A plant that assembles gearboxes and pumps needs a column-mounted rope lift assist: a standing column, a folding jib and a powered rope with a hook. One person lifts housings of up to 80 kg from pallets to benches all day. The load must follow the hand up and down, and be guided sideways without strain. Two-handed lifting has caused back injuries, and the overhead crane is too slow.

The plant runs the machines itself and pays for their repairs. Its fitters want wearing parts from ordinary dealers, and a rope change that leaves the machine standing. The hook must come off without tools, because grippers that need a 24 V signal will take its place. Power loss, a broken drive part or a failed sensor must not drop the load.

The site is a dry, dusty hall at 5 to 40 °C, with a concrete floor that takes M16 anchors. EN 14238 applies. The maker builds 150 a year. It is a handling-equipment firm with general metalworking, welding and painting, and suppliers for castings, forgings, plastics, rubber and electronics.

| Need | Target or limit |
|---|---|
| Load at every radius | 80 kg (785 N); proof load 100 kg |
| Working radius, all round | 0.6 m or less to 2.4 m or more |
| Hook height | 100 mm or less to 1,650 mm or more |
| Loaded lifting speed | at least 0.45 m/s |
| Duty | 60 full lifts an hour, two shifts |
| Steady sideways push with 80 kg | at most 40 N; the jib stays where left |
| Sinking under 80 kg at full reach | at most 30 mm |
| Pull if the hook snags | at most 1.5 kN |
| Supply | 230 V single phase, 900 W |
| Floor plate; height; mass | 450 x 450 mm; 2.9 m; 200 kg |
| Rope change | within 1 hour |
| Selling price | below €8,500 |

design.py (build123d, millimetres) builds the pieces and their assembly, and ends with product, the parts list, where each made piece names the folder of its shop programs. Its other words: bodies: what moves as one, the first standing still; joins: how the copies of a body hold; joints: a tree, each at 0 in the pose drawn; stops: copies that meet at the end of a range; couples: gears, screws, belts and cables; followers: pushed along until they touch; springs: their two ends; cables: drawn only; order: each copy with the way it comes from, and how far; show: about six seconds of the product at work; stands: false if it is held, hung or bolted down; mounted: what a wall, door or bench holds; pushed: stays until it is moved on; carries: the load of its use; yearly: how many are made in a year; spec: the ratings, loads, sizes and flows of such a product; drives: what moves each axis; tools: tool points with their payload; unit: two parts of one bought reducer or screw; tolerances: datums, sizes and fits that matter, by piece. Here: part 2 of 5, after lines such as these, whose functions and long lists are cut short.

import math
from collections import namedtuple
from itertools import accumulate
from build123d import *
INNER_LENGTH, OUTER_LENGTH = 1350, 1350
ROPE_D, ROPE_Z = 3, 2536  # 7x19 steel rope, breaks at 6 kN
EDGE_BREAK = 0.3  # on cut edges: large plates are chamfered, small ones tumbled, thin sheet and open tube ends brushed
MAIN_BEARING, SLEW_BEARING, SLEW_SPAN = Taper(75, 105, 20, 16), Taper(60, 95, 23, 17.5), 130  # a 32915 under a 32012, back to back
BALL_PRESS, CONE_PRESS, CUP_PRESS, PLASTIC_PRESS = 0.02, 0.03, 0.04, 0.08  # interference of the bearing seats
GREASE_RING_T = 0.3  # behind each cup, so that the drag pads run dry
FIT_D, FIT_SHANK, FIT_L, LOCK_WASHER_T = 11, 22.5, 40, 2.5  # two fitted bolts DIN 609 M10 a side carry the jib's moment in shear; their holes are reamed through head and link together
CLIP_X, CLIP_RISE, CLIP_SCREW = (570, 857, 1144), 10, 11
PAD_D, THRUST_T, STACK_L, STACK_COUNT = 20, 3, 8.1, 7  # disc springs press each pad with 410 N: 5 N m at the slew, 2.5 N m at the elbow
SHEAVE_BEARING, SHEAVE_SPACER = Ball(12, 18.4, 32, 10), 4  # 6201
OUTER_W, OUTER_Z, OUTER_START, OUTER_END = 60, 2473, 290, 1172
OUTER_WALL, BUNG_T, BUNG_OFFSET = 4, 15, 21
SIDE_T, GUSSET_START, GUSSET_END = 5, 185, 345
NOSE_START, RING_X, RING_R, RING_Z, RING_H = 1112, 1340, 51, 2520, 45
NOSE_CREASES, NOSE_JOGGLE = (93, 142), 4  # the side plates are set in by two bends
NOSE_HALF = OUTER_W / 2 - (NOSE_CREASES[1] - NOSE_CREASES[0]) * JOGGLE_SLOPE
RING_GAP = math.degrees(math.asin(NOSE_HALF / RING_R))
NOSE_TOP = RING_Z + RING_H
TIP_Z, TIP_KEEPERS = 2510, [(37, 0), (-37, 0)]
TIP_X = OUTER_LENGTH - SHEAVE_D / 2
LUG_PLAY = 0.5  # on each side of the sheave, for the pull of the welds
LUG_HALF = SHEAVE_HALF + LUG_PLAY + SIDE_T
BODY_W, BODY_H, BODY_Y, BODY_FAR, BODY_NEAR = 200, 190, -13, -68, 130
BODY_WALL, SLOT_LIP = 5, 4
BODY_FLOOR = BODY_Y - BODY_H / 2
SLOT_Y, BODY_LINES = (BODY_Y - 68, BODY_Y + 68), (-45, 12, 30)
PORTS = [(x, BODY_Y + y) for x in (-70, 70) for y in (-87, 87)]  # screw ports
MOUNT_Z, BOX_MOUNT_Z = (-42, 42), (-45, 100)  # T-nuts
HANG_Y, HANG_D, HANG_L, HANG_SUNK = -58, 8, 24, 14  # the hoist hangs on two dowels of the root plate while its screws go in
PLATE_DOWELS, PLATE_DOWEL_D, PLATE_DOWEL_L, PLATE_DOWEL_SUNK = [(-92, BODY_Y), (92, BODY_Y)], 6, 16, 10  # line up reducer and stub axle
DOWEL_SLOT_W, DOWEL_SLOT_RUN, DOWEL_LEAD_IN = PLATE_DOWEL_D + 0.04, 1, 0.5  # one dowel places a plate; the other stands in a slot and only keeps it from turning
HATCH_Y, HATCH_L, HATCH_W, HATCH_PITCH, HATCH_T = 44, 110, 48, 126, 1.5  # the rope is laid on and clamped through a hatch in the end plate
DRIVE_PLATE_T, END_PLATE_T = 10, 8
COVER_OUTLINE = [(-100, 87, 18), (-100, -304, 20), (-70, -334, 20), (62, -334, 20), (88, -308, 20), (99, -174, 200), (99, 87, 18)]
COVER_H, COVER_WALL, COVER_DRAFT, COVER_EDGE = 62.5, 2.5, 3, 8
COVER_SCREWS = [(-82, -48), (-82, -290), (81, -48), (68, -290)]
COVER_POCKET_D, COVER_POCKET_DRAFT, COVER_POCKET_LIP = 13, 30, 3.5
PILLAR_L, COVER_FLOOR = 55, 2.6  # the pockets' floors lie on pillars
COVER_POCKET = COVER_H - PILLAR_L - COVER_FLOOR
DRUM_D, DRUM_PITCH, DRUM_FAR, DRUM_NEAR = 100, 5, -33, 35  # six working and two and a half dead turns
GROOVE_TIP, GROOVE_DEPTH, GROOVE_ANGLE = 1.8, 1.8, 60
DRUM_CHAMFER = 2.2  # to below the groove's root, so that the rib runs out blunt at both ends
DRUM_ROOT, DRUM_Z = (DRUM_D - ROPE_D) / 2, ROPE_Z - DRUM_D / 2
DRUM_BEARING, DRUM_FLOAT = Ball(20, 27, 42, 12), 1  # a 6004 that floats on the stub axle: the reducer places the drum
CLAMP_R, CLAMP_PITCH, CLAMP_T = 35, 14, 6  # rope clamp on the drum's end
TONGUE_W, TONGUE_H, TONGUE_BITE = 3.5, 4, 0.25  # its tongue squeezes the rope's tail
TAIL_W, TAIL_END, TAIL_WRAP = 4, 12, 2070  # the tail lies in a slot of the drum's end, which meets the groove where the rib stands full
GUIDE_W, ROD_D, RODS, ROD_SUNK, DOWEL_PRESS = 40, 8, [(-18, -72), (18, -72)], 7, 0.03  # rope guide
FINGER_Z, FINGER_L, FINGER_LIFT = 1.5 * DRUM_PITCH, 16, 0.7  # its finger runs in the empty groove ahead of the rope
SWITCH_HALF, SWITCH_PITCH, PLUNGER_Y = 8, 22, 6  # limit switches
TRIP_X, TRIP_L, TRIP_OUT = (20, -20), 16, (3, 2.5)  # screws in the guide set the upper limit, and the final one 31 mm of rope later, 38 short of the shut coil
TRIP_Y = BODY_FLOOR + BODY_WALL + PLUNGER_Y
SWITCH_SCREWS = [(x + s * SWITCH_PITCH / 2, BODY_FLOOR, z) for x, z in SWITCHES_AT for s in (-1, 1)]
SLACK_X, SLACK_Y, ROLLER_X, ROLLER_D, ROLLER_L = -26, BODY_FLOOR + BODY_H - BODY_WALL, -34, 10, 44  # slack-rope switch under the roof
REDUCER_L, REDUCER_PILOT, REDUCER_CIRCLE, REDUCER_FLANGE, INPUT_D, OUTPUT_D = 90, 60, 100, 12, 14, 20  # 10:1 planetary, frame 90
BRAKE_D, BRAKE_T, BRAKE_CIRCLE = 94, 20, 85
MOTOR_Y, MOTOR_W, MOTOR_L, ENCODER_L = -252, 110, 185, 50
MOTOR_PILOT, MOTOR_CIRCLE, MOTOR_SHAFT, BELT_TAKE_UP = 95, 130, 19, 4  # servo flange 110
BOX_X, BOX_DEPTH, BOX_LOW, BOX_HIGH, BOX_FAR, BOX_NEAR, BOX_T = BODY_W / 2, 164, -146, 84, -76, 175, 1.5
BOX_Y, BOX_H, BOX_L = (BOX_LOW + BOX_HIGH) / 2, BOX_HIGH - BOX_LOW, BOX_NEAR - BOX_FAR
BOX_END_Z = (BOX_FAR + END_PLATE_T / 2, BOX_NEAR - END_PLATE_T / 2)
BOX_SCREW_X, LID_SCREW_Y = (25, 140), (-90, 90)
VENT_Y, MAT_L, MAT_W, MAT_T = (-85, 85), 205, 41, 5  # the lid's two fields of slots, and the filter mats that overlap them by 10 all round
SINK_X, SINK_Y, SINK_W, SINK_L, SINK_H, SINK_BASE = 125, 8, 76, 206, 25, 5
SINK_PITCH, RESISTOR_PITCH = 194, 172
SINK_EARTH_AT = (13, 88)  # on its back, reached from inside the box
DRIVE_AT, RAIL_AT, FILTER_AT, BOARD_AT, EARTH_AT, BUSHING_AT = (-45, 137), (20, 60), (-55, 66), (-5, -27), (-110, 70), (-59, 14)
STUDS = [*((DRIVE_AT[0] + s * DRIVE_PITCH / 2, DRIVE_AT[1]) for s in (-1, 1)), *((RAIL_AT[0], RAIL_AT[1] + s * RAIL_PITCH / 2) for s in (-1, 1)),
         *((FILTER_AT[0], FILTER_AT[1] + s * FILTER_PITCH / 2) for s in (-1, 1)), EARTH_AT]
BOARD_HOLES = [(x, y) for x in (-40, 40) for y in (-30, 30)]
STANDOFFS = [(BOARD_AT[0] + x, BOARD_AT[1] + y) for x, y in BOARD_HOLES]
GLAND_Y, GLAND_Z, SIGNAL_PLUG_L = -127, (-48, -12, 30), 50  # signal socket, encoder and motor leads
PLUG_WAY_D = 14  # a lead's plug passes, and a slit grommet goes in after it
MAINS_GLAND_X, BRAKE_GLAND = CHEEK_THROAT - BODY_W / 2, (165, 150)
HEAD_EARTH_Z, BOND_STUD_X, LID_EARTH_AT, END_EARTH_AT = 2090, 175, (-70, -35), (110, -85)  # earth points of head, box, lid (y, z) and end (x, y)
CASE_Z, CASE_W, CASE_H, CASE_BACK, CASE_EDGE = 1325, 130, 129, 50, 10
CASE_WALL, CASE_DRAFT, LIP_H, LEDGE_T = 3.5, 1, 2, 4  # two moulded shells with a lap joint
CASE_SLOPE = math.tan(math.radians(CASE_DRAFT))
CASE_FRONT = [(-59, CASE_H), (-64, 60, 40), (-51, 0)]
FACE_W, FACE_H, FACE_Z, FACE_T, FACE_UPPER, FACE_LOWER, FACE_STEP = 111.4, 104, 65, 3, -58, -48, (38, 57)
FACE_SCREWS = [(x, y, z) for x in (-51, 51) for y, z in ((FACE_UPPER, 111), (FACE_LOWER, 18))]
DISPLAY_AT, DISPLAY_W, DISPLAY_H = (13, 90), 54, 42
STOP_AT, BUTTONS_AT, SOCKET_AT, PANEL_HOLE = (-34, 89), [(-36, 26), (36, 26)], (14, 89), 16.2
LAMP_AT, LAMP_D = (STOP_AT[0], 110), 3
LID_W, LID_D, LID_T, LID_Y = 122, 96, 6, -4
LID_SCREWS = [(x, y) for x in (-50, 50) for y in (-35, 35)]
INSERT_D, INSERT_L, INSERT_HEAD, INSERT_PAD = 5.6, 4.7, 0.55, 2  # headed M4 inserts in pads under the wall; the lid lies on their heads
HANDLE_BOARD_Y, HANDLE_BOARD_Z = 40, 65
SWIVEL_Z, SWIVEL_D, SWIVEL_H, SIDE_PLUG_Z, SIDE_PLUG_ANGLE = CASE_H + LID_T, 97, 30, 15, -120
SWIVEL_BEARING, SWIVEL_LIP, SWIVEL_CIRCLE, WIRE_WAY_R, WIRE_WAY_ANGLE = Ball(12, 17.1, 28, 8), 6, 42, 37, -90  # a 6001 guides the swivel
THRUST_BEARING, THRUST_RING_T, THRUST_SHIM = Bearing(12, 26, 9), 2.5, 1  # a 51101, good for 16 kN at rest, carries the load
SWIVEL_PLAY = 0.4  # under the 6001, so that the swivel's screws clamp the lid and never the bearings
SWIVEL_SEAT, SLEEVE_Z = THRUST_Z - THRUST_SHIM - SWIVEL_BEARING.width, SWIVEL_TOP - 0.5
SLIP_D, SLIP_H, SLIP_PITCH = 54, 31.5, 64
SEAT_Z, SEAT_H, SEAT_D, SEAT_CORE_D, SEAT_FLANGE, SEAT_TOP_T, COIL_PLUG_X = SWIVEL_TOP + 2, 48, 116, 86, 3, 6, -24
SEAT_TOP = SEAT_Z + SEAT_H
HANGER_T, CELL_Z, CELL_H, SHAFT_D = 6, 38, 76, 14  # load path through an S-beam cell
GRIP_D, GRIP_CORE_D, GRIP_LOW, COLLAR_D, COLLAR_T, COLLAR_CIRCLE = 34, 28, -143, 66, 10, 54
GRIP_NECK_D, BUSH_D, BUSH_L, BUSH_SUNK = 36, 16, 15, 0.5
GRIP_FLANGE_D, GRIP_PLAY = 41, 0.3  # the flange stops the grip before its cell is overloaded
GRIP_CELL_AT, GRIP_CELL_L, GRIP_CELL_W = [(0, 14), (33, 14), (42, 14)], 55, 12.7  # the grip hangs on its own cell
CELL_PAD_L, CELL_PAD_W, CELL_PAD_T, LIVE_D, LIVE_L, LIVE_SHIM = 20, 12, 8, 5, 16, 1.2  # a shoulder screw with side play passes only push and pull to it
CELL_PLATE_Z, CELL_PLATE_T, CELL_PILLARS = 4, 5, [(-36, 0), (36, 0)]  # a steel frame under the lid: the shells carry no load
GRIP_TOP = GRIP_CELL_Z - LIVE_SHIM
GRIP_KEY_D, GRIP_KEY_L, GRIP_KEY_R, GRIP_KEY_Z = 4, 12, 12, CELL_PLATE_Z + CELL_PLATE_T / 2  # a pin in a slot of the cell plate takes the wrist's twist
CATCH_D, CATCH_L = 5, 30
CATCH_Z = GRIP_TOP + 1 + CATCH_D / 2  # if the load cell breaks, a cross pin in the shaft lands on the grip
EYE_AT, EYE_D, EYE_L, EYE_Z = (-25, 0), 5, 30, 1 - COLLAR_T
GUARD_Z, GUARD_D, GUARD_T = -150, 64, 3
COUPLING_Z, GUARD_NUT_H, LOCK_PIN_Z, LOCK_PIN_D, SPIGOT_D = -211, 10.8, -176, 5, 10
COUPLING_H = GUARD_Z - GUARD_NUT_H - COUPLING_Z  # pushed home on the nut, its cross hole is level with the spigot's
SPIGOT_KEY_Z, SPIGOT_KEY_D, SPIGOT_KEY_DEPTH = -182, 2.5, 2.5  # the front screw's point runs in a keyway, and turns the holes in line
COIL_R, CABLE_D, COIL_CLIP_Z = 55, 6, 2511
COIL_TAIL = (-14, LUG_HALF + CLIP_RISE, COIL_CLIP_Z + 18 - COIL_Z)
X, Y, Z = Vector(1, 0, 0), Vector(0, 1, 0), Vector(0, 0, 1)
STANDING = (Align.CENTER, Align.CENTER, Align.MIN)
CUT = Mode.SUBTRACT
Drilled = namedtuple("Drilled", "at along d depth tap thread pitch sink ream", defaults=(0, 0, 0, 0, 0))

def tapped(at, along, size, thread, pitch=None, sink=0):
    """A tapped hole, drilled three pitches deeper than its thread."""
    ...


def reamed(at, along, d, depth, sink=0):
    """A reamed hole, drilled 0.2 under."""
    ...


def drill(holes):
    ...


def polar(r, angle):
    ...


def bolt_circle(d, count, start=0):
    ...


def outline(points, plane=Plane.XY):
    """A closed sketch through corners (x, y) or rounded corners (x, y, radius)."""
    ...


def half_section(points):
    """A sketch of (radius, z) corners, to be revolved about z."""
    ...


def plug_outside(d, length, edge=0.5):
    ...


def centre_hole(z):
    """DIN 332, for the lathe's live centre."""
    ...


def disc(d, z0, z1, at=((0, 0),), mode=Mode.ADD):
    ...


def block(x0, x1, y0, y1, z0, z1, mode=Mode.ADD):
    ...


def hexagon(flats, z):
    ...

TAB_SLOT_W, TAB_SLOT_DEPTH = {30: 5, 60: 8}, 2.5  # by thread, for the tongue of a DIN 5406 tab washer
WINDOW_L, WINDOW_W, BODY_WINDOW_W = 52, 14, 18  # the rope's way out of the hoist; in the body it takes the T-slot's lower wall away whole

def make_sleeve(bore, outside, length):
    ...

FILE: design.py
def make_cable_bung():
    """Shuts the tube's end, and grips the signal cable clear of its edge"""
    with BuildPart() as part:
        with BuildSketch():
            RectangleRounded(OUTER_W - 2 * OUTER_WALL, OUTER_W - 2 * OUTER_WALL, OUTER_WALL)
            with Locations((BUNG_OFFSET, 0)):
                Circle(CABLE_D / 2, mode=CUT)
        extrude(amount=BUNG_T)
    return part.part


def nose_outline():
    end = RING_X - polar(RING_R, RING_GAP)[0] - NOSE_START
    top, low = NOSE_TOP - OUTER_Z, RING_Z - OUTER_Z
    return outline([(0, -OUTER_W / 2, 3), (NOSE_CREASES[0], -OUTER_W / 2, 5), (NOSE_CREASES[1], low, 5), (end, low), (end, top), (106, top, 90), (0, OUTER_W / 2)])


def make_nose_plate():
    inside = [(-1, 0), (NOSE_CREASES[0], 0), *((x, NOSE_HALF - OUTER_W / 2) for x in (NOSE_CREASES[1], RING_X - NOSE_START))]
    with BuildPart() as part:
        extrude(outline([*inside, *((x, z + SIDE_T) for x, z in inside[::-1])], Plane.XZ), 2 * OUTER_W, both=True)
        extrude(nose_outline(), 2 * SIDE_T, both=True, mode=Mode.INTERSECT)
    return part.part


def make_far_nose_plate():
    with BuildPart() as part:
        add(make_nose_plate())
        mirror(about=Plane.XY, mode=Mode.REPLACE)
    return part.part


def make_nose_ring():
    with BuildPart() as part:
        with BuildSketch(Plane.XZ.rotated((0, 0, RING_GAP - 180))):
            with Locations((RING_R - SIDE_T / 2, RING_H / 2)):
                Rectangle(SIDE_T, RING_H)
        revolve(axis=Axis.Z, revolution_arc=360 - 2 * RING_GAP)
    return part.part


def make_nose_lid():
    with BuildPart() as part:
        with BuildSketch():
            Circle(RING_R - SIDE_T - 0.2)
            Rectangle(80, 2 * (NOSE_HALF - SIDE_T) + 3, align=(Align.MAX, Align.CENTER))
            with Locations((-66, 0)):
                Rectangle(38, 2 * NOSE_HALF)
        extrude(amount=SIDE_T)
    return part.part


COIL_CLIP_X = OUTER_LENGTH + COIL_TAIL[0]
LUG_HOLES = [Drilled((0, 0, SIDE_T), -Z, SHEAVE_BEARING.bore + 0.2, SIDE_T + 1), *(Drilled((x, y, SIDE_T), -Z, 5, SIDE_T + 1) for x, y in TIP_KEEPERS),
             tapped((COIL_CLIP_X + CLIP_SCREW - TIP_X, COIL_CLIP_Z - TIP_Z, SIDE_T), -Z, 5, SIDE_T + 2)]


def make_sheave_lug():
    top = NOSE_TOP - SIDE_T - TIP_Z
    with BuildPart() as part:
        extrude(outline([(-36, -15, 6), (36, -15, 6), (48, 0, 6), (48, top), (-30, top), (-48, 0, 6)]), SIDE_T)
        drill(LUG_HOLES)
    return part.part


TIP_AXLE_L = 2 * LUG_HALF + LUG_PLAY  # its screw does not pinch the lugs
TIP_AXLE_OUTSIDE = [(8.5, -4), (9, -3.5), (9, 0), (5.99, 0), (5.99, TIP_AXLE_L - 0.5), (5.5, TIP_AXLE_L)]
TIP_AXLE_HOLES = [tapped((0, 0, TIP_AXLE_L), -Z, 6, 14)]


def make_tip_axle():
    with BuildPart() as part:
        revolve(half_section([(0, -4), *TIP_AXLE_OUTSIDE, (0, TIP_AXLE_L)]), Axis.Z)
        drill(TIP_AXLE_HOLES)
    return part.part


# ================================================================ Hoist
BODY_HOLES = [*(tapped((x, y, z), way, 6, 18) for x, y in PORTS for z, way in ((BODY_FAR, Z), (BODY_NEAR, -Z))),
              *(Drilled((SLACK_X + s * SWITCH_PITCH / 2, SLACK_Y + BODY_WALL, 0), -Y, 3.4, BODY_WALL + 1) for s in (-1, 1)),
              *(Drilled(p, Y, 3.2, BODY_WALL + 1) for p in SWITCH_SCREWS), *(Drilled((-BODY_W / 2, HANG_Y, z), X, HANG_D + 0.2, BODY_WALL + 1) for z in MOUNT_Z),
              Drilled((0, BODY_FLOOR, FINGER_Z), Y, 8, BODY_WALL + 1), Drilled((BODY_W / 2, *BUSHING_AT), -X, PLUG_WAY_D, BODY_WALL + 1)]
BODY_DOWEL_HOLES = [reamed((x, y, z), way, PLATE_DOWEL_D - DOWEL_PRESS, PLATE_DOWEL_SUNK + 2) for z, way in ((BODY_FAR, Z), (BODY_NEAR, -Z)) for x, y in PLATE_DOWELS]


def body_section():
    """The extrusion: a square shell with two T-slots for M8 nuts and three lines on front and back, four screw ports and two dowel ribs."""
    def on_both_sides(depth, heights):
        return Locations(*[(s * (BODY_W / 2 - depth), y) for s in (-1, 1) for y in heights])

    with BuildSketch(Plane.XY.offset(BODY_FAR)) as sketch:
        with Locations((0, BODY_Y)):
            RectangleRounded(BODY_W, BODY_H, 10)
            RectangleRounded(BODY_W - 2 * BODY_WALL, BODY_H - 2 * BODY_WALL, 5, mode=CUT)
        with on_both_sides(8, SLOT_Y):
            RectangleRounded(16, 25, 2)
        with Locations(*PORTS):
            Circle(7)
            Circle(2.5, mode=CUT)
        with on_both_sides(8, [BODY_Y]):
            RectangleRounded(14, 14, 2)
        with on_both_sides(SLOT_LIP + 4, SLOT_Y):
            RectangleRounded(8, 17, 0.5, mode=CUT)
        with on_both_sides(0, SLOT_Y):
            Rectangle(2 * SLOT_LIP + 1, 8.6, mode=CUT)
        with on_both_sides(0, BODY_LINES):
            Rectangle(3, 4, mode=CUT)
    return sketch.sketch


def make_hoist_body():
    with BuildPart() as part:
        extrude(body_section(), BODY_NEAR - BODY_FAR)
        with BuildSketch(Plane.YZ.offset(-BODY_W / 2)):
            with Locations((DRUM_D / 2, 0)):
                SlotOverall(WINDOW_L, BODY_WINDOW_W, rotation=90)
        extrude(amount=17, mode=CUT)
        drill(BODY_HOLES + BODY_DOWEL_HOLES)
    return part.part


MOTOR_SCREWS = [(x, MOTOR_Y + y) for x, y in bolt_circle(MOTOR_CIRCLE, 4, 45)]
REDUCER_SCREWS, BRAKE_SCREWS = bolt_circle(REDUCER_CIRCLE, 4, 45), bolt_circle(BRAKE_CIRCLE, 3, 90)
BRAKE_LEAD_AT = (-78, -132)
DRIVE_PLATE_HOLES = [*(Drilled((x, y, DRIVE_PLATE_T), -Z, 6.6, DRIVE_PLATE_T + 1) for x, y in PORTS), Drilled((*BRAKE_LEAD_AT, DRIVE_PLATE_T), -Z, 8, DRIVE_PLATE_T + 1),
                     *(tapped((x, y, DRIVE_PLATE_T), -Z, size, DRIVE_PLATE_T + 2)
                       for size, places in ((6, REDUCER_SCREWS), (4, BRAKE_SCREWS), (5, COVER_SCREWS)) for x, y in places)]
DRIVE_PLATE_SEATS = [reamed((x, y, 0), Z, d, DRIVE_PLATE_T + 0.9, sink=d + 1) for d, places in ((PLATE_DOWEL_D, PLATE_DOWELS[:1]), (ROD_D - DOWEL_PRESS, RODS)) for x, y in places]
STUB_SPIGOT_D, HATCH_SCREWS = 16, [(s * HATCH_PITCH / 2, HATCH_Y) for s in (-1, 1)]
END_PLATE_HOLES = [*(Drilled((x, y, END_PLATE_T), -Z, 6.6, END_PLATE_T + 1) for x, y in PORTS),
                   *(Drilled((x, TRIP_Y, END_PLATE_T), -Z, 6.6, END_PLATE_T + 1) for x in TRIP_X),  # for the key that sets the trip screws
                   *(tapped((x, y, END_PLATE_T), -Z, 4, END_PLATE_T + 2) for x, y in HATCH_SCREWS)]
END_PLATE_SEATS = [reamed((x, y, END_PLATE_T), -Z, d, END_PLATE_T + 0.9, sink=d + lead_in)
                   for d, lead_in, places in ((PLATE_DOWEL_D, 1, PLATE_DOWELS[:1]), (ROD_D + 0.1, 4, RODS), (STUB_SPIGOT_D, 1, [(0, 0)])) for x, y in places]
DOWEL_SLOT_ENDS = [Vector(PLATE_DOWELS[1]) + X * s * DOWEL_SLOT_RUN / 2 for s in (-1, 1)]


def dowel_slot(z, inward, depth):
    """It points at the other dowel, and has a lead-in on the body's side"""
    mouth = Plane((*PLATE_DOWELS[1], z), x_dir=X, z_dir=inward)
    for width, amount, taper in ((DOWEL_SLOT_W, depth, 0), (DOWEL_SLOT_W + 2 * DOWEL_LEAD_IN, DOWEL_LEAD_IN, 45)):
        with BuildSketch(mouth) as sketch:
            SlotCenterToCenter(DOWEL_SLOT_RUN, width)
        extrude(sketch.sketch, amount, taper=taper, mode=CUT)


def make_drive_plate():
    with BuildPart() as part:
        extrude(outline(COVER_OUTLINE), DRIVE_PLATE_T)
        with BuildSketch():  # the motor slides in slots to tension the belt
            Circle(REDUCER_PILOT / 2)
            with Locations((0, MOTOR_Y)):
                SlotCenterToCenter(BELT_TAKE_UP, MOTOR_PILOT + 0.4, rotation=90)
            with Locations(*MOTOR_SCREWS):
                SlotCenterToCenter(BELT_TAKE_UP, 9, rotation=90)
        extrude(amount=DRIVE_PLATE_T, mode=CUT)
        drill(DRIVE_PLATE_HOLES + DRIVE_PLATE_SEATS)
        dowel_slot(0, Z, DRIVE_PLATE_T)
    return part.part


def make_end_plate():
    """On the far side"""
    with BuildPart() as part:
        with BuildSketch():
            with Locations((0, BODY_Y)):
                RectangleRounded(BODY_W, BODY_H, 10)
            with Locations((0, HATCH_Y)):
                SlotOverall(HATCH_L, HATCH_W, mode=CUT)
        extrude(amount=END_PLATE_T)
        drill(END_PLATE_HOLES + END_PLATE_SEATS)
        dowel_slot(END_PLATE_T, -Z, END_PLATE_T)
    return part.part


def make_hatch_cover():
    """On the far side"""
    with BuildPart() as part:
        with BuildSketch():
            with Locations((0, HATCH_Y)):
                SlotOverall(HATCH_PITCH + 14, HATCH_W + 10)
            with Locations(*HATCH_SCREWS):
                Circle(2.25, mode=CUT)
        extrude(amount=HATCH_T)
    return part.part


STUB_L, STUB_END = DRUM_FAR - DRUM_FLOAT - BODY_FAR, DRUM_FAR + DRUM_BEARING.width - BODY_FAR
STUB_OUTSIDE = [(STUB_SPIGOT_D / 2 - 0.5, 1 - END_PLATE_T), (STUB_SPIGOT_D / 2 - 0.02, 1.5 - END_PLATE_T), (STUB_SPIGOT_D / 2 - 0.02, 0), (13, 0), (13, STUB_L),
                (DRUM_BEARING.bore / 2 - 0.01, STUB_L), (DRUM_BEARING.bore / 2 - 0.01, STUB_END), (DRUM_BEARING.bore / 2 - 1, STUB_END + 1)]
STUB_HOLES = [tapped((0, 0, 1 - END_PLATE_T), Z, 8, 20)]


def make_stub_axle():
    """Carries the drum's far end"""
    with BuildPart() as part:
        revolve(half_section([(0, STUB_OUTSIDE[0][1]), *STUB_OUTSIDE, (0, STUB_OUTSIDE[-1][1])]), Axis.Z)
        drill(STUB_HOLES)
    return part.part


DRUM_SEAT, DRUM_SEAT_R = DRUM_FAR + DRUM_BEARING.width, (DRUM_BEARING.outside - BALL_PRESS) / 2
DRUM_INSIDE = [(DRUM_SEAT_R + 0.5, DRUM_FAR), (DRUM_SEAT_R, DRUM_FAR + 0.5), (DRUM_SEAT_R, DRUM_SEAT), (18, DRUM_SEAT),
               (18, 0), (OUTPUT_D / 2, 0), (OUTPUT_D / 2, DRUM_NEAR - 0.5), (OUTPUT_D / 2 + 0.5, DRUM_NEAR)]
DRUM_OUTSIDE = [(r, DRUM_FAR + z) for r, z in plug_outside(2 * (DRUM_ROOT + GROOVE_DEPTH), DRUM_NEAR - DRUM_FAR, DRUM_CHAMFER)]
CLAMP_SCREWS = [(0, CLAMP_R + s * CLAMP_PITCH / 2) for s in (-1, 1)]
DRUM_HOLES = [tapped((x, y, DRUM_FAR), Z, 4, 12) for x, y in CLAMP_SCREWS]
TAIL_BEND, TAIL_Z = CLAMP_R - TAIL_W / 2, -DRUM_PITCH * TAIL_WRAP / 360
TAIL_X, TAIL_DEPTH = TAIL_BEND - DRUM_ROOT, TAIL_Z + ROPE_D / 2 - DRUM_FAR
KEYS = {14: (5, 3, 2.3), 19: (6, 3.5, 2.8), 20: (6, 3.5, 2.8)}  # DIN 6885 by shaft: width, depth in the shaft, depth in the hub


def keyway(shaft, z0, z1):
    width, sunk, proud = KEYS[shaft]
    block(shaft / 2 - sunk, shaft / 2 + proud, -width / 2, width / 2, z0, z1, CUT)


def make_drum():
    """A right-hand groove that passes over the top at z = 0, and a slot that bends the rope from it to the clamp"""
    first = (math.floor(DRUM_FAR / DRUM_PITCH) - 0.25) * DRUM_PITCH
    rise = GROOVE_DEPTH + 0.4
    mouth = GROOVE_TIP / 2 + rise * math.tan(math.radians(GROOVE_ANGLE / 2))
    groove = half_section([(DRUM_ROOT, -GROOVE_TIP / 2), (DRUM_ROOT + rise, -mouth), (DRUM_ROOT + rise, mouth), (DRUM_ROOT, GROOVE_TIP / 2)])
    one_turn = sweep(groove, Helix(DRUM_PITCH, DRUM_PITCH, DRUM_ROOT), is_frenet=True)
    with BuildPart() as part:
        revolve(half_section([*DRUM_OUTSIDE, *DRUM_INSIDE[::-1]]), Axis.Z)
        for k in range(math.ceil((DRUM_NEAR + mouth - first) / DRUM_PITCH)):
            add(Pos(0, 0, first + k * DRUM_PITCH) * one_turn, mode=CUT)
        with BuildSketch(Plane.XY.offset(DRUM_FAR)):
            with Locations((TAIL_X, 0)):
                Rectangle(DRUM_ROOT, CLAMP_R + TAIL_W / 2, align=(Align.MAX, Align.MIN))
                Circle(TAIL_BEND, mode=CUT)
            with Locations(((TAIL_X + TAIL_END) / 2, CLAMP_R)):
                SlotCenterToCenter(TAIL_END - TAIL_X, TAIL_W)
            with Locations((TAIL_X - CLAMP_R, 0)):
                Circle(TAIL_W / 2)
        extrude(amount=TAIL_DEPTH, mode=CUT)
        keyway(OUTPUT_D, 0, DRUM_NEAR)
        drill(DRUM_HOLES)
    return part.part


CLAMP_L, CLAMP_W, CLAMP_Z = 24, 16, TAIL_Z - ROPE_D / 2 + TONGUE_BITE - TONGUE_H - CLAMP_T
CLAMP_HOLES = [Drilled((s * CLAMP_PITCH / 2, 0, CLAMP_T), -Z, 4.5, CLAMP_T + 0.5) for s in (-1, 1)]


def make_rope_clamp():
    """Its plate stands clear of the drum, so the screws press its tongue on the rope"""
    with BuildPart() as part:
        Box(CLAMP_L, CLAMP_W, CLAMP_T, align=STANDING)
        block(-TONGUE_W / 2, TONGUE_W / 2, -CLAMP_W / 2, CLAMP_W / 2, CLAMP_T, CLAMP_T + TONGUE_H)
        drill(CLAMP_HOLES)
    return part.part


GUIDE_L, GUIDE_LOW, GUIDE_HIGH, GUIDE_R = 60, -102, -46, DRUM_D / 2 + 2
GUIDE_ROD_HOLES = [reamed((x, y, GUIDE_W / 2), -Z, ROD_D + 0.1, GUIDE_W + 3) for x, y in RODS]
GUIDE_HOLES = [Drilled((0, GUIDE_LOW, FINGER_Z), Y, 5, 35), tapped((0, GUIDE_LOW + 35, FINGER_Z), Y, 4, 17),
               *(h for x in TRIP_X for h in (Drilled((x, TRIP_Y, -GUIDE_W / 2), Z, 5, GUIDE_W - TRIP_L - 2), tapped((x, TRIP_Y, GUIDE_W / 2), -Z, 4, TRIP_L + 3)))]


def make_rope_guide():
    """Follows the groove, holds the last turns down and trips the limit switches"""
    with BuildPart() as part:
        block(-GUIDE_L / 2, GUIDE_L / 2, GUIDE_LOW, GUIDE_HIGH, -GUIDE_W / 2, GUIDE_W / 2)
        Cylinder(GUIDE_R, GUIDE_W, mode=CUT)
        drill(GUIDE_ROD_HOLES + GUIDE_HOLES)
    return part.part


def cover_body(inset):
    with BuildPart() as part:
        with BuildSketch():
            add(outline(COVER_OUTLINE))
            if inset:
                offset(amount=-inset)
        extrude(amount=COVER_H - inset, taper=COVER_DRAFT)
        fillet(part.edges().group_by(Axis.Z)[-1], COVER_EDGE - inset)
        floor = COVER_POCKET_D / 2 + inset * math.tan(math.radians(45 - COVER_POCKET_DRAFT / 2))
        with Locations(*[(x, y, PILLAR_L if inset else PILLAR_L + COVER_FLOOR) for x, y in COVER_SCREWS]):
            Cone(floor, floor + COVER_EDGE * math.tan(math.radians(COVER_POCKET_DRAFT)), COVER_EDGE, align=STANDING, mode=CUT)
        fillet([e for e in part.edges(Select.LAST) if min((e @ 0).Z, (e @ 1).Z) > COVER_H - inset - COVER_POCKET / 2
                and any((e @ 0.5 - Vector(x, y, COVER_H - inset)).length < COVER_POCKET_D for x, y in COVER_SCREWS)], COVER_POCKET_LIP - inset)
    return part.part


COVER_HOLES = [Drilled((x, y, COVER_H - COVER_POCKET), -Z, 6, COVER_WALL + 1) for x, y in COVER_SCREWS]


def make_belt_cover():
    with BuildPart() as part:
        add(cover_body(0))
        add(cover_body(COVER_WALL), mode=CUT)
        split(bisect_by=Plane.XY.offset(0.5))  # trimmed clear of the plate: the pillars carry it
        drill(COVER_HOLES)
    return part.part


# ================================================================ Electronics box
CHASSIS_WALL_HOLES = [*((y, z, 9) for y in SLOT_Y for z in BOX_MOUNT_Z), *((y, z, 4) for y, z in STUDS), *((y, z, 4.2) for y, z in STANDOFFS),
                      *((GLAND_Y, z, 16.2) for z in GLAND_Z), (*BUSHING_AT, PLUG_WAY_D)]  # y, z, diameter
CHASSIS_SCREW_HOLES = [(x, z, 4.5) for x in BOX_SCREW_X for z in BOX_END_Z]  # x, z, diameter
CHASSIS_TOP_HOLES = [*CHASSIS_SCREW_HOLES, (BRAKE_GLAND[0] - BOX_X, BRAKE_GLAND[1], 16.2)]
CHASSIS_FLOOR_HOLES = [*CHASSIS_SCREW_HOLES, (MAINS_GLAND_X - BOX_X, 0, 16.2), (BOND_STUD_X - BOX_X, 0, 4)]


def make_box_chassis():
    with BuildPart() as part:
        low, high = BOX_LOW + BOX_T, BOX_HIGH - BOX_T
        extrude(outline([(BOX_DEPTH, BOX_LOW), (0, BOX_LOW, 2 * BOX_T), (0, BOX_HIGH, 2 * BOX_T), (BOX_DEPTH, BOX_HIGH),
                         (BOX_DEPTH, high), (BOX_T, high, BOX_T), (BOX_T, low, BOX_T), (BOX_DEPTH, low)], Plane.XY.offset(BOX_FAR)), BOX_L)
        ends, tips = part.faces().filter_by(Axis.Z), part.faces().group_by(Axis.X)[-1]
        chamfer((ends + tips).edges().filter_by(lambda e: e.length > BOX_T + 0.1), EDGE_BREAK)  # brushed
        drill(Drilled((0, y, z), X, d, BOX_T) for y, z, d in CHASSIS_WALL_HOLES)
        drill(Drilled((x, BOX_HIGH, z), -Y, d, BOX_T) for x, z, d in CHASSIS_TOP_HOLES)
        drill(Drilled((x, BOX_LOW, z), Y, d, BOX_T) for x, z, d in CHASSIS_FLOOR_HOLES)
    return part.part


def make_box_lid():
    """Air comes in by the lower slots and leaves by the upper ones"""
    with BuildPart() as part:
        with BuildSketch():
            RectangleRounded(BOX_L, BOX_H, 2)
            with Locations(*[(s * (BOX_L - END_PLATE_T) / 2, y) for s in (-1, 1) for y in LID_SCREW_Y]):
                Circle(2.25, mode=CUT)
            with Locations((LID_EARTH_AT[1] - (BOX_FAR + BOX_NEAR) / 2, BOX_Y - LID_EARTH_AT[0])):
                Circle(2, mode=CUT)
            with Locations(*[(0, y) for y in VENT_Y]):
                with GridLocations(65, 9, 3, 3):
                    SlotOverall(55, 3, mode=CUT)
        extrude(amount=BOX_T)
        chamfer(part.faces().filter_by(Axis.Z).edges().filter_by(lambda e: not e.is_closed), EDGE_BREAK)  # outline and vents are brushed
    return part.part


BOX_END_HALF = BOX_H / 2 - BOX_T
RESISTOR_LEAD_AT = (SINK_X, SINK_Y + 70)  # the leads leave under the resistor, out of reach
BOX_END_HOLES = [*(tapped((x, s * BOX_END_HALF, END_PLATE_T / 2), Y * -s, 4, 11) for x in BOX_SCREW_X for s in (-1, 1)),
                 *(tapped((BOX_DEPTH, y, END_PLATE_T / 2), -X, 4, 11) for y in LID_SCREW_Y)]
PLAIN_END_HOLES = [*BOX_END_HOLES, tapped((END_EARTH_AT[0], END_EARTH_AT[1] - BOX_Y, END_PLATE_T), -Z, 4, END_PLATE_T + 2)]
SINK_END_HOLES = [*BOX_END_HOLES, Drilled((*RESISTOR_LEAD_AT, END_PLATE_T), -Z, 8, END_PLATE_T + 1),
                  Drilled((SINK_X + SINK_EARTH_AT[0], SINK_Y + SINK_EARTH_AT[1], END_PLATE_T), -Z, 14, END_PLATE_T + 1),
                  *(tapped((SINK_X, SINK_Y + s * pitch / 2, END_PLATE_T), -Z, 4, END_PLATE_T + 2) for pitch in (SINK_PITCH, RESISTOR_PITCH) for s in (-1, 1))]
SINK_HOLES = [Drilled((RESISTOR_LEAD_AT[0] - SINK_X, RESISTOR_LEAD_AT[1] - SINK_Y, 0), Z, 14, SINK_BASE + 1), tapped((*SINK_EARTH_AT, 0), Z, 4, SINK_BASE + 2),
              *(Drilled((0, s * pitch / 2, 0), Z, 4.5, SINK_BASE + 1) for pitch in (SINK_PITCH, RESISTOR_PITCH) for s in (-1, 1))]


def make_box_end(holes=PLAIN_END_HOLES):
    with BuildPart() as part:
        extrude(outline([(BOX_T, -BOX_END_HALF, 3), (BOX_DEPTH, -BOX_END_HALF), (BOX_DEPTH, BOX_END_HALF), (BOX_T, BOX_END_HALF, 3)]), END_PLATE_T)
        drill(holes)
    return part.part


def make_sink_end():
    return make_box_end(SINK_END_HOLES)


def sink_section():
    with BuildSketch(Plane.XZ) as sketch:
        Rectangle(SINK_W, SINK_BASE, align=(Align.CENTER, Align.MIN))
        with Locations(*[(s * (SINK_W / 2 - 1.25 - 9 * k), 0) for s in (-1, 1) for k in range(3)]):
            Rectangle(2.5, SINK_H, align=(Align.CENTER, Align.MIN))
    return sketch.sketch


def make_heat_sink():
    with BuildPart() as part:
        extrude(sink_section(), SINK_L / 2, both=True)
        drill(SINK_HOLES)
    return part.part


# ================================================================ Handle
SWIVEL_SCREWS, COLLAR_SCREWS = bolt_circle(SWIVEL_CIRCLE, 4, 45), bolt_circle(COLLAR_CIRCLE, 4, 45)
WIRE_WAY = polar(WIRE_WAY_R, WIRE_WAY_ANGLE)
SPINDLE_SHOULDER = SEAT_TOP - 3 - SWIVEL_SEAT
SPINDLE_TOP = SPINDLE_SHOULDER + 22
SPINDLE_FLAT, SPINDLE_FLAT_L = 5.1, 4  # keys the coil seat
SPINDLE_GROOVE_D, SPINDLE_GROOVE_W, SPINDLE_GROOVE_Z = 11.5, 1.1, SLEEVE_Z - 1 - SWIVEL_SEAT  # DIN 471 for a 12 shaft: the slip ring's sleeve stands on it
SPINDLE_OUTSIDE = [(8, -6), (8.5, -5.5), (8.5, 0), (6, 0), (6, SPINDLE_SHOULDER), (5, SPINDLE_SHOULDER), (5, SPINDLE_TOP - 1), (4, SPINDLE_TOP)]

def make_swivel_spindle():
    """The handle's bearings stand on its head; M10 for the rope's terminal"""
    groove = make_ring(SPINDLE_GROOVE_D, 13, SPINDLE_GROOVE_W)
    with BuildPart() as part:
        revolve(half_section([(0, -6), *SPINDLE_OUTSIDE, (0, SPINDLE_TOP)]), Axis.Z)
        block(SPINDLE_FLAT, 7, -6, 6, SPINDLE_SHOULDER - SPINDLE_FLAT_L, SPINDLE_SHOULDER, CUT)
        with Locations((0, 0, SPINDLE_GROOVE_Z)):
            add(groove, mode=CUT)
        centre_hole(SPINDLE_TOP)
    return part.part


LIP_Z, LIP_R, THRUST_SEAT_R = SWIVEL_H - SWIVEL_LIP, 8.5, THRUST_BEARING.outside / 2 + 0.1
SWIVEL_INSIDE = [(SWIVEL_BEARING.outside / 2 + 0.5, 0), (SWIVEL_BEARING.outside / 2, 0.5), (SWIVEL_BEARING.outside / 2, LIP_Z - THRUST_RING_T - 1),
                 (THRUST_SEAT_R, LIP_Z - THRUST_RING_T), (THRUST_SEAT_R, LIP_Z), (LIP_R, LIP_Z)]
SWIVEL_RECESS = [(11.5, SWIVEL_H), (11.5, SWIVEL_H - 2), (LIP_R, SWIVEL_H - 2)]
SWIVEL_HOLES = [*(tapped((x, y, 0), Z, 5, 15) for x, y in SWIVEL_SCREWS), *(tapped((s * SLIP_PITCH / 2, 0, SWIVEL_H), -Z, 3, 8) for s in (-1, 1)),
                Drilled((*WIRE_WAY, SWIVEL_H), -Z, PLUG_WAY_D, SWIVEL_H + 1), tapped((*polar(SWIVEL_D / 2, SIDE_PLUG_ANGLE), SIDE_PLUG_Z), Vector(polar(-1, SIDE_PLUG_ANGLE)), 8, 10)]


def make_swivel_housing():
    with BuildPart() as part:
        revolve(half_section([*plug_outside(SWIVEL_D, SWIVEL_H, 1), *SWIVEL_RECESS, *SWIVEL_INSIDE[::-1]]), Axis.Z)  # seats for a 6001 and a 51101
        drill(SWIVEL_HOLES)
    return part.part


SEAT_OUTSIDE = [(SEAT_D / 2, 0), (SEAT_D / 2, SEAT_FLANGE), (SEAT_CORE_D / 2, SEAT_FLANGE, 2), (SEAT_CORE_D / 2, SEAT_H, 4), (SEAT_CORE_D / 2 - 5, SEAT_H)]
SEAT_BORE = SEAT_CORE_D - 8  # room for the slip ring
SEAT_HOLES = [Drilled((COIL_PLUG_X, 0, SEAT_H), -Z, PANEL_HOLE, SEAT_TOP_T + 1)]


def spindle_hole():
    with BuildSketch() as sketch:
        Circle(6.1)
        with Locations((SPINDLE_FLAT + 0.1, 0)):
            Rectangle(4, 12, align=(Align.MIN, Align.CENTER), mode=CUT)
    return sketch.sketch


def make_coil_seat():
    with BuildPart() as part:
        revolve(half_section([(0, 0), *SEAT_OUTSIDE, (0, SEAT_H)]), Axis.Z)
        disc(SEAT_BORE, 0, SEAT_H - SEAT_TOP_T, mode=CUT)
        extrude(spindle_hole(), SEAT_H, mode=CUT)
        drill(SEAT_HOLES)
    return part.part


LID_HOLES = [*(Drilled((x, y, LID_T), -Z, 5.5, LID_T + 1) for x, y in SWIVEL_SCREWS), *(Drilled((x, y, LID_T), -Z, 4.5, LID_T + 1, sink=9) for x, y in LID_SCREWS),
             *(Drilled((x, y, LID_T), -Z, 5.5, LID_T + 1, sink=11.2) for x, y in CELL_PILLARS)]


def make_handle_lid():
    with BuildPart() as part:
        with BuildSketch():
            with Locations((0, LID_Y)):
                RectangleRounded(LID_W, LID_D, 6)
            Circle(SWIVEL_BEARING.outside / 2 + 0.15, mode=CUT)
            with Locations(WIRE_WAY):
                Circle(PLUG_WAY_D / 2, mode=CUT)
        extrude(amount=LID_T)
        drill(LID_HOLES)
    return part.part


HANGER_TOP, HANGER_TIP = SWIVEL_SEAT - SWIVEL_PLAY - CASE_H, CELL_Z + CELL_H - 12 - CASE_H
HANGER_OUTSIDE = [(4.8, HANGER_TIP), (6, HANGER_TIP + 1.2), (6, -HANGER_T), (28, -HANGER_T), (28, 0), (13.95, 0), (13.95, HANGER_TOP - 0.5), (13.45, HANGER_TOP)]
HANGER_CUP_D, HANGER_CUP = 22, 7
HANGER_HOLES = [Drilled((x, y, -HANGER_T), Z, 5.5, HANGER_T + 1) for x, y in SWIVEL_SCREWS]


def make_upper_shaft():
    """Shuts the swivel's bearings in and hangs the load cell on an M12 stud"""
    with BuildPart() as part:
        revolve(half_section([(0, HANGER_TIP), *HANGER_OUTSIDE, (0, HANGER_TOP)]), Axis.Z)
        disc(HANGER_CUP_D, HANGER_TOP - HANGER_CUP, HANGER_TOP, mode=CUT)
        drill(HANGER_HOLES)
    return part.part


SHAFT_LOW, SHAFT_TOP, SHAFT_NECK = LOCK_PIN_Z - 10, CELL_Z + 12, CELL_Z - 11
SHAFT_LOW_END = [(SPIGOT_D / 2 - 1, SHAFT_LOW), (SPIGOT_D / 2 - 0.1, SHAFT_LOW + 1), (SPIGOT_D / 2 - 0.1, GUARD_Z - 11.5), (6, GUARD_Z - 10.4),
                 (6, GUARD_Z + GUARD_T), (SHAFT_D / 2, GUARD_Z + GUARD_T)]
SHAFT_TOP_END = [(SHAFT_D / 2, SHAFT_NECK), (6, SHAFT_NECK), (6, SHAFT_TOP - 1.2), (4.8, SHAFT_TOP)]
SHAFT_HOLES = [Drilled((SPIGOT_D / 2, 0, LOCK_PIN_Z), -X, LOCK_PIN_D + 0.1, SPIGOT_D + 1, sink=LOCK_PIN_D + 2.5),
               reamed((SHAFT_D / 2, 0, CATCH_Z), -X, CATCH_D - DOWEL_PRESS, SHAFT_D + 3)]


def make_lower_shaft():
    """Carries the load through the grip without loading it; M12 at both shoulders"""
    with BuildPart() as part:
        revolve(half_section([(0, SHAFT_LOW), *SHAFT_LOW_END, *SHAFT_TOP_END, (0, SHAFT_TOP)]), Axis.Z)
        with BuildSketch(Plane.XZ.offset(SPIGOT_D / 2)):
            with Locations((0, SHAFT_LOW)):
                SlotCenterToCenter(2 * (SPIGOT_KEY_Z - SHAFT_LOW) + 1, SPIGOT_KEY_D + 0.1, rotation=90)
        extrude(amount=-SPIGOT_KEY_DEPTH, mode=CUT)
        drill(SHAFT_HOLES)
    return part.part


GRIP_LOW_END = [(GRIP_CORE_D / 2 - 1, GRIP_LOW), (GRIP_CORE_D / 2, GRIP_LOW + 1), (GRIP_CORE_D / 2, GRIP_PLAY), (GRIP_FLANGE_D / 2, GRIP_PLAY)]
GRIP_TOP_END = [(GRIP_FLANGE_D / 2, CELL_PLATE_Z - GRIP_PLAY), (GRIP_NECK_D / 2, CELL_PLATE_Z - GRIP_PLAY), (GRIP_NECK_D / 2, GRIP_TOP)]
GRIP_BORE = 15
GRIP_HOLES = [tapped((*GRIP_CELL_AT[0], GRIP_TOP), -Z, 4, 9),
              reamed((0, -GRIP_NECK_D / 2, GRIP_KEY_Z), Y, GRIP_KEY_D - DOWEL_PRESS, GRIP_NECK_D / 2 - GRIP_KEY_R + 0.5)]
KEY_SLOT_W, KEY_SLOT_END = GRIP_KEY_D + 0.1, GRIP_KEY_R + GRIP_KEY_L + 0.5
CELL_PLATE_HOLES = [*(tapped((x, y, 0), Z, 4, CELL_PLATE_T + 2) for x, y in (*COLLAR_SCREWS, *GRIP_CELL_AT[1:])), tapped((*EYE_AT, 0), Z, EYE_D, CELL_PLATE_T + 2, 0.5),
                    *(Drilled((x, y, 0), Z, 5.5, CELL_PLATE_T + 1, sink=11.2) for x, y in CELL_PILLARS)]


def make_grip_tube():
    """If the load cell breaks, the load comes down on the grip, and its flange on the collar"""
    with BuildPart() as part:
        revolve(half_section([(GRIP_BORE / 2, GRIP_LOW), *GRIP_LOW_END, *GRIP_TOP_END, (GRIP_BORE / 2, GRIP_TOP)]), Axis.Z)
        for z in (GRIP_LOW, GRIP_TOP - BUSH_L - BUSH_SUNK):
            disc(BUSH_D, z, z + BUSH_L + BUSH_SUNK, mode=CUT)
        drill(GRIP_HOLES)
    return part.part


def make_cell_plate(slotted=True):
    """Carries the grip's cell and the collar"""
    with BuildPart() as part:
        with BuildSketch():
            RectangleRounded(98, 66, 6)
            Circle(GRIP_NECK_D / 2 + 0.5, mode=CUT)
            if slotted:
                with Locations((0, -KEY_SLOT_END / 2)):
                    SlotCenterToCenter(KEY_SLOT_END, KEY_SLOT_W, rotation=90, mode=CUT)
        extrude(amount=CELL_PLATE_T)
        drill(CELL_PLATE_HOLES)
    return part.part


CELL_PAD_HOLES = [Drilled((x, y, CELL_PAD_T), -Z, 4.5, CELL_PAD_T + 1) for x, y in GRIP_CELL_AT[1:]]


def make_cell_pad():
    """The solid seat of the grip cell's fixed end"""
    with BuildPart() as part:
        with Locations((Vector(GRIP_CELL_AT[1]) + Vector(GRIP_CELL_AT[2])) / 2):
            Box(CELL_PAD_L, CELL_PAD_W, CELL_PAD_T, align=STANDING)
        drill(CELL_PAD_HOLES)
    return part.part


SLEEVE_L, SLEEVE_BORE = -GRIP_LOW - COLLAR_T - 1, GRIP_CORE_D - 1  # stretched on


def make_grip_sleeve():
    return make_ring(SLEEVE_BORE, GRIP_D, SLEEVE_L)


COLLAR_BORE = GRIP_CORE_D + 1
COLLAR_HOLES = [*(Drilled((x, y, 0), Z, 4.5, COLLAR_T + 1, sink=9) for x, y in COLLAR_SCREWS), Drilled((*EYE_AT, 0), Z, EYE_D + 1, COLLAR_T + 1)]


def make_grip_collar():
    with BuildPart() as part:
        add(make_sleeve(COLLAR_BORE, COLLAR_D, COLLAR_T))
        drill(COLLAR_HOLES)
    return part.part


def make_hand_guard():
    return make_ring(12.2, GUARD_D, GUARD_T)


COUPLING_OUTSIDE = [(18, 0), (21, 3), (21, 17), (19, 19), (19, COUPLING_H - 1), (18, COUPLING_H)]
COUPLING_BORES = [tapped((0, 0, 0), Z, 16, 19)._replace(depth=22), Drilled((0, 0, COUPLING_H), -Z, SPIGOT_D, 29, sink=12)]
HOOK_SCREW_Z = 9
COUPLING_HOLES = [Drilled((19, 0, LOCK_PIN_Z - COUPLING_Z), -X, LOCK_PIN_D + 0.1, 39, sink=LOCK_PIN_D + 2), tapped((21, 0, HOOK_SCREW_Z), -X, 5, 15),
                  tapped((0, -19, SPIGOT_KEY_Z - COUPLING_Z), Y, 4, 16)]


def make_coupling():
    with BuildPart() as part:
        revolve(half_section([(0, 0), *COUPLING_OUTSIDE, (0, COUPLING_H)]), Axis.Z)
        drill(COUPLING_BORES + COUPLING_HOLES)
    return part.part


def case_body(inset, front):
    """Half of the case, solid, drafted from the parting plane through the rope."""
    def low(y):
        return inset + abs(y) * CASE_SLOPE

    (top, _), (belly, waist, radius), (foot, _) = CASE_FRONT
    upper, lower = (top + inset, foot + inset) if front else (CASE_BACK - inset,) * 2
    far, corner = (-1 if front else 1) * CASE_W, CASE_EDGE + 1 - inset
    with BuildPart() as part:
        extrude(outline([(0, inset), (lower, low(lower), corner), *[(belly + inset, waist, radius)] * front, (upper, CASE_H - low(upper), corner),
                         (0, CASE_H - inset)], Plane.YZ), CASE_W, both=True)
        extrude(outline([(s * (CASE_W / 2 - low(y)), y) for s, y in ((1, 0), (1, far), (-1, far), (-1, 0))]), CASE_H, mode=Mode.INTERSECT)
        sides = [f for f in part.faces() if abs(f.normal_at().X) > 0.9]
        fillet([e for f in sides for e in f.edges() if abs(e.center().Y) > 1], CASE_EDGE - inset)
    return part.part


def face_window(margin, y):
    with BuildSketch(Plane.XZ.offset(-y)) as sketch:
        with Locations((0, FACE_Z)):
            RectangleRounded(FACE_W + 2 * margin, FACE_H + 2 * margin, 5 + margin)
    return sketch.sketch


def behind_face(near, far):
    """A slab that follows the face's step, between two depths behind its front."""
    front = [(FACE_LOWER, 0), (FACE_LOWER, FACE_STEP[0]), (FACE_UPPER, FACE_STEP[1]), (FACE_UPPER, CASE_H)]
    with BuildPart() as part:
        extrude(outline([*((y + near, z) for y, z in front), *((y + far, z) for y, z in front[::-1])], Plane.YZ), FACE_W, both=True)
    return part.part


def face_well(margin, depth):
    with BuildPart() as part:
        extrude(face_window(margin, FACE_LOWER + depth + 1), 30, taper=-CASE_DRAFT)
        add(behind_face(depth, 30), mode=CUT)
    return part.part


def case_rim(*insets):
    with BuildSketch(Plane.XZ) as sketch:
        with Locations((0, CASE_H / 2)):
            for inset, mode in zip(insets, (Mode.ADD, CUT)):
                RectangleRounded(CASE_W - 2 * inset, CASE_H - 2 * inset, CASE_EDGE - inset, mode=mode)
    return sketch.sketch


Notch = namedtuple("Notch", "x z d")
FLOOR_NOTCHES = [Notch(0, 0, GRIP_FLANGE_D + 2), Notch(EYE_AT[0], 0, EYE_D + 4)]
FRONT_NOTCHES = [*FLOOR_NOTCHES, Notch(0, CASE_H, 2 * WIRE_WAY_R + PLUG_WAY_D + 5)]
BACK_NOTCHES = [*FLOOR_NOTCHES, Notch(0, CASE_H, 2 * CELL_PILLARS[1][0] + 11)]


def case_openings(notches):
    """Half rounds in a shell's rim, over the collar and under the lid"""
    for x, z, d in notches:
        disc(d, z - 2 * CASE_WALL, z + 2 * CASE_WALL, [(x, 0)], CUT)


def insert_pads(side):
    """They thicken the top wall round the lid's inserts, and run out to the shell's floor so that they draw"""
    with BuildPart() as part:
        for x, y in (p for p in LID_SCREWS if p[1] * side > 0):
            with BuildSketch(Plane.XZ.offset(side * INSERT_D - y)):
                with Locations((x, CASE_H - CASE_WALL - abs(y) * CASE_SLOPE)):
                    RectangleRounded(2 * INSERT_D, 2 * INSERT_PAD, 1)
            extrude(amount=-side * 35, taper=-CASE_DRAFT)
        add(case_body(1, side < 0), mode=Mode.INTERSECT)
    return part.part


def wall_holes(side):
    """For the lid's inserts above and the collar's spacers below."""
    return [Drilled((x, y, z), inward, d, 8) for places, z, inward, d in ((LID_SCREWS, CASE_H, -Z, INSERT_D), (COLLAR_SCREWS, 0, Z, 7.2)) for x, y in places if y * side > 0]


SOCKET_WAY = Vector(polar(1, 180 - CASE_DRAFT))
SOCKET_POINT = (SOCKET_AT[0] * CASE_SLOPE - CASE_W / 2, *SOCKET_AT)
FRONT_SHELL_HOLES = wall_holes(-1)
BACK_SHELL_HOLES = [*wall_holes(1), Drilled(SOCKET_POINT, -SOCKET_WAY, PANEL_HOLE, CASE_WALL + 1)]


def make_front_shell(holes=FRONT_SHELL_HOLES):
    quarter = [(FACE_W / 2 - 1.5, FACE_H / 2 - 11), (FACE_W / 2 - 9.5, FACE_H / 2 - 11), (FACE_W / 2 - 9.5, FACE_H / 2 - 1.5)]
    opening = [(sx * x, FACE_Z + sz * z) for sx, sz in ((1, 1), (-1, 1), (-1, -1), (1, -1)) for x, z in quarter[::sx * sz]]
    with BuildPart() as part:
        add(case_body(0, True))
        add(case_body(CASE_WALL, True) - face_well(2.2, FACE_T + LEDGE_T), mode=CUT)
        add(face_well(0.2, FACE_T), mode=CUT)
        extrude(outline(opening, Plane.XZ.offset(-FACE_LOWER - FACE_T - LEDGE_T - 1)), 25, taper=CASE_DRAFT, mode=CUT)  # leaves a ledge and four lugs
        extrude(case_rim(CASE_WALL / 2 - 0.1), LIP_H + 0.2, mode=CUT)
        add(insert_pads(-1))
        case_openings(FRONT_NOTCHES)
        drill([*(Drilled((x, y + FACE_T, z), Y, 4, LEDGE_T) for x, y, z in FACE_SCREWS), *holes])
    return part.part


def make_back_shell(holes=BACK_SHELL_HOLES):
    with BuildPart() as part:
        add(case_body(0, False))
        add(case_body(CASE_WALL, False), mode=CUT)
        extrude(case_rim(CASE_WALL / 2 + 0.1, CASE_WALL - 0.1), LIP_H)
        with BuildSketch(Plane.XZ.offset(-HANDLE_BOARD_Y)):  # bosses for the board
            with Locations(*[(x, HANDLE_BOARD_Z + z) for x, z in BOARD_HOLES]):
                Circle(4)
        extrude(amount=HANDLE_BOARD_Y - CASE_BACK + 1, taper=-CASE_DRAFT)
        fillet([e for e in part.edges() if e.is_closed and abs(e.center().Y - CASE_BACK + CASE_WALL) < 0.1], 1)
        add(insert_pads(1))
        case_openings(BACK_NOTCHES)
        drill([*(Drilled((x, HANDLE_BOARD_Y, HANDLE_BOARD_Z + z), Y, 4, 6) for x, z in BOARD_HOLES), *holes])
    return part.part


def make_handle_face():
    with BuildPart() as part:
        add(behind_face(0, FACE_T))
        extrude(face_window(0, 0), CASE_W, mode=Mode.INTERSECT)
        with BuildSketch(Plane.XZ):
            with Locations(DISPLAY_AT):
                Rectangle(DISPLAY_W + 0.6, DISPLAY_H + 0.6)
            with Locations(STOP_AT, *BUTTONS_AT):
                Circle(PANEL_HOLE / 2)  # 16 mm panel holes, IEC 60947-5-1
            with Locations(*[(x, z) for x, _, z in FACE_SCREWS]):
                Circle(1.7)
            with Locations(LAMP_AT):
                Circle(LAMP_D / 2 + 0.1)
        extrude(amount=CASE_W, mode=CUT)
    return part.part


# ================================================================ Standard parts
FLATS = {3: 5.5, 4: 7, 5: 8, 6: 10, 8: 13, 10: 16, 12: 18, 16: 24}
HEX_KEY = {3: 2.5, 4: 3, 5: 4, 6: 5, 8: 6, 10: 8, 12: 10}


def make_ring(bore, outside, length):
    with BuildPart() as part:
        disc(outside, 0, length)
        disc(bore, 0, length, mode=CUT)
    return part.part


def make_stepped(*steps, bore=0):
    """A round bought part, from steps of (diameter, z0, z1)."""
    with BuildPart() as part:
        for step in steps:
            disc(*step)
        if bore:
            disc(bore, min(s[1] for s in steps), max(s[2] for s in steps), mode=CUT)
    return part.part


def make_cap_screw(d, length):
    with BuildPart() as part:
        disc({3: 5.5, 4: 7, 5: 8.5, 6: 10, 8: 13, 10: 16}[d], 0, d)
        chamfer(part.edges().sort_by(Axis.Z)[-1], d / 10)
        disc(d, -length, 0)
        extrude(hexagon(HEX_KEY[d], d / 2), d, mode=CUT)
    return part.part


def make_hex_bolt(d, length):
    with BuildPart() as part:
        extrude(hexagon(FLATS[d], 0), {8: 5.3, 10: 6.4, 16: 10}[d])
        disc(d, -length, 0)
    return part.part


def make_fitted_bolt():
    with BuildPart() as part:
        add(make_hex_bolt(10, FIT_L))
        disc(FIT_D, -FIT_SHANK, 0)
    return part.part


def make_key_screw():
    with BuildPart() as part:
        add(make_button_screw(4, 13))
        disc(SPIGOT_KEY_D, -16, 0)
    return part.part


def make_live_screw():
    with BuildPart() as part:
        add(make_stepped((4, -7, 0), (LIVE_D, 0, LIVE_L), (9, LIVE_L, LIVE_L + 4)))
        extrude(hexagon(2.5, LIVE_L + 1.5), 3, mode=CUT)
    return part.part


def make_button_screw(d, length):
    rim = {3: 5.7, 4: 7.6, 5: 9.5, 6: 10.5, 8: 14}[d] / 2
    with BuildPart() as part:
        revolve(half_section([(0, 0), (rim, 0), (rim, 0.1 * d), (0.75 * rim, 0.42 * d, d), (0.42 * rim, 0.55 * d), (0, 0.55 * d)]), Axis.Z)
        disc(d, -length, 0)
        extrude(hexagon(0.6 * d, 0.2 * d), d, mode=CUT)
    return part.part


def make_sunk_screw(d, length):
    with BuildPart() as part:
        revolve(half_section([(0, 0), (1.12 * d, 0), (d / 2, -0.62 * d), (d / 2, -length), (0, -length)]), Axis.Z)
        extrude(hexagon(0.6 * d, -0.4 * d), d, mode=CUT)
    return part.part


def make_set_screw(d, length):
    with BuildPart() as part:
        disc(d, -length, 0)
        extrude(hexagon(d / 2, -d / 2), d, mode=CUT)
    return part.part


def make_dowel(d, length):
    with BuildPart() as part:
        revolve(half_section([(0, 0), *plug_outside(d, length, d / 10), (0, length)]), Axis.Z)
    return part.part


def make_nut(d, height, flats=None):
    with BuildPart() as part:
        extrude(hexagon(flats or FLATS[d], 0), height)
        disc(d, 0, height, mode=CUT)
    return part.part


def make_t_nut():
    with BuildPart() as part:
        block(-10, 10, -8, 8, -7.5, 0)
        block(-10, 10, -4.2, 4.2, 0, 3)
        disc(8, -7.5, 3, mode=CUT)
    return part.part


def make_key(shaft, length):
    width, sunk, _ = KEYS[shaft]
    with BuildPart() as part:
        block(shaft / 2 - sunk, shaft / 2 - sunk + width, -width / 2, width / 2, 0, length)
    return part.part


def make_locknut(d, outside, height):
    with BuildPart() as part:
        add(make_ring(d, outside, height))
        with PolarLocations(outside / 2, 4):
            Box(5, 6, height, align=STANDING, mode=CUT)
    return part.part


def make_tab_washer(d, outside, thickness):
    with BuildPart() as part:
        add(make_ring(d + 0.2, outside, thickness))
        block(d / 2 - TAB_SLOT_DEPTH + 0.3, d / 2 + 1, -TAB_SLOT_W[d] / 2 + 0.2, TAB_SLOT_W[d] / 2 - 0.2, 0, thickness)
    return part.part


def make_cone(bearing):
    """The inner ring of a tapered roller bearing, with its rollers."""
    bore, outside = bearing.bore / 2, bearing.outside / 2
    with BuildPart() as part:
        revolve(half_section([(bore, 0), (bore + 7, 0), (outside - 2.53, bearing.width - bearing.cup), (outside - 6.53, bearing.width), (bore, bearing.width)]), Axis.Z)
    return part.part


def make_cup(bearing):
    outside, front = bearing.outside / 2, bearing.width - bearing.cup
    with BuildPart() as part:
        revolve(half_section([(outside - 2.5, front), (outside, front), (outside, bearing.width), (outside - 6.5, bearing.width)]), Axis.Z)
    return part.part


def make_inner_ring(bearing):
    return make_ring(bearing.bore, bearing.ring, bearing.width)


def make_outer_ring(bearing):
    return make_ring(bearing.ring + 0.1, bearing.outside, bearing.width)


def make_grease_ring(bearing):
    """A dished steel ring: the cup clamps its rim, and its lip runs on the cone."""
    rim, lip = bearing.outside / 2 - 0.1, bearing.bore / 2 + 2.5
    face = [(rim, 0), (rim - 4.6, 0), (rim - 5.6, 1), (lip + 1, 1), (lip, 0.1)]
    with BuildPart() as part:
        revolve(half_section([*face, *((r, z + GREASE_RING_T) for r, z in face[::-1])]), Axis.Z)
    return part.part


def make_slew_seal():
    """A steel cup: the cone clamps its floor, and its rim runs on the bearing's outer ring."""
    bore, rim, high = MAIN_BEARING.bore / 2 + 0.1, MAIN_BEARING.outside / 2 - 1.2, MAIN_BEARING.width - MAIN_BEARING.cup - 0.05
    with BuildPart() as part:
        revolve(half_section([(bore, 0), (rim - 1, 0), (rim, high), (rim + GREASE_RING_T, high), (rim - 0.75, -GREASE_RING_T), (bore, -GREASE_RING_T)]), Axis.Z)
    return part.part


def make_disc_springs():
    """DIN 2093 B20 springs in series, as pressed."""
    step = STACK_L / STACK_COUNT
    cone = step - 0.8
    with BuildPart() as part:
        for k in range(STACK_COUNT):
            (a, a_flat), (b, b_flat) = ((PAD_D / 2, PAD_D / 2 - 0.5), (5.1, 5.6))[::-1 if k % 2 else 1]
            low, high = k * step, (k + 1) * step
            revolve(half_section([(a, low), (a_flat, low), (b, low + cone), (b, high), (b_flat, high), (a, high - cone)]), Axis.Z)
    return part.part
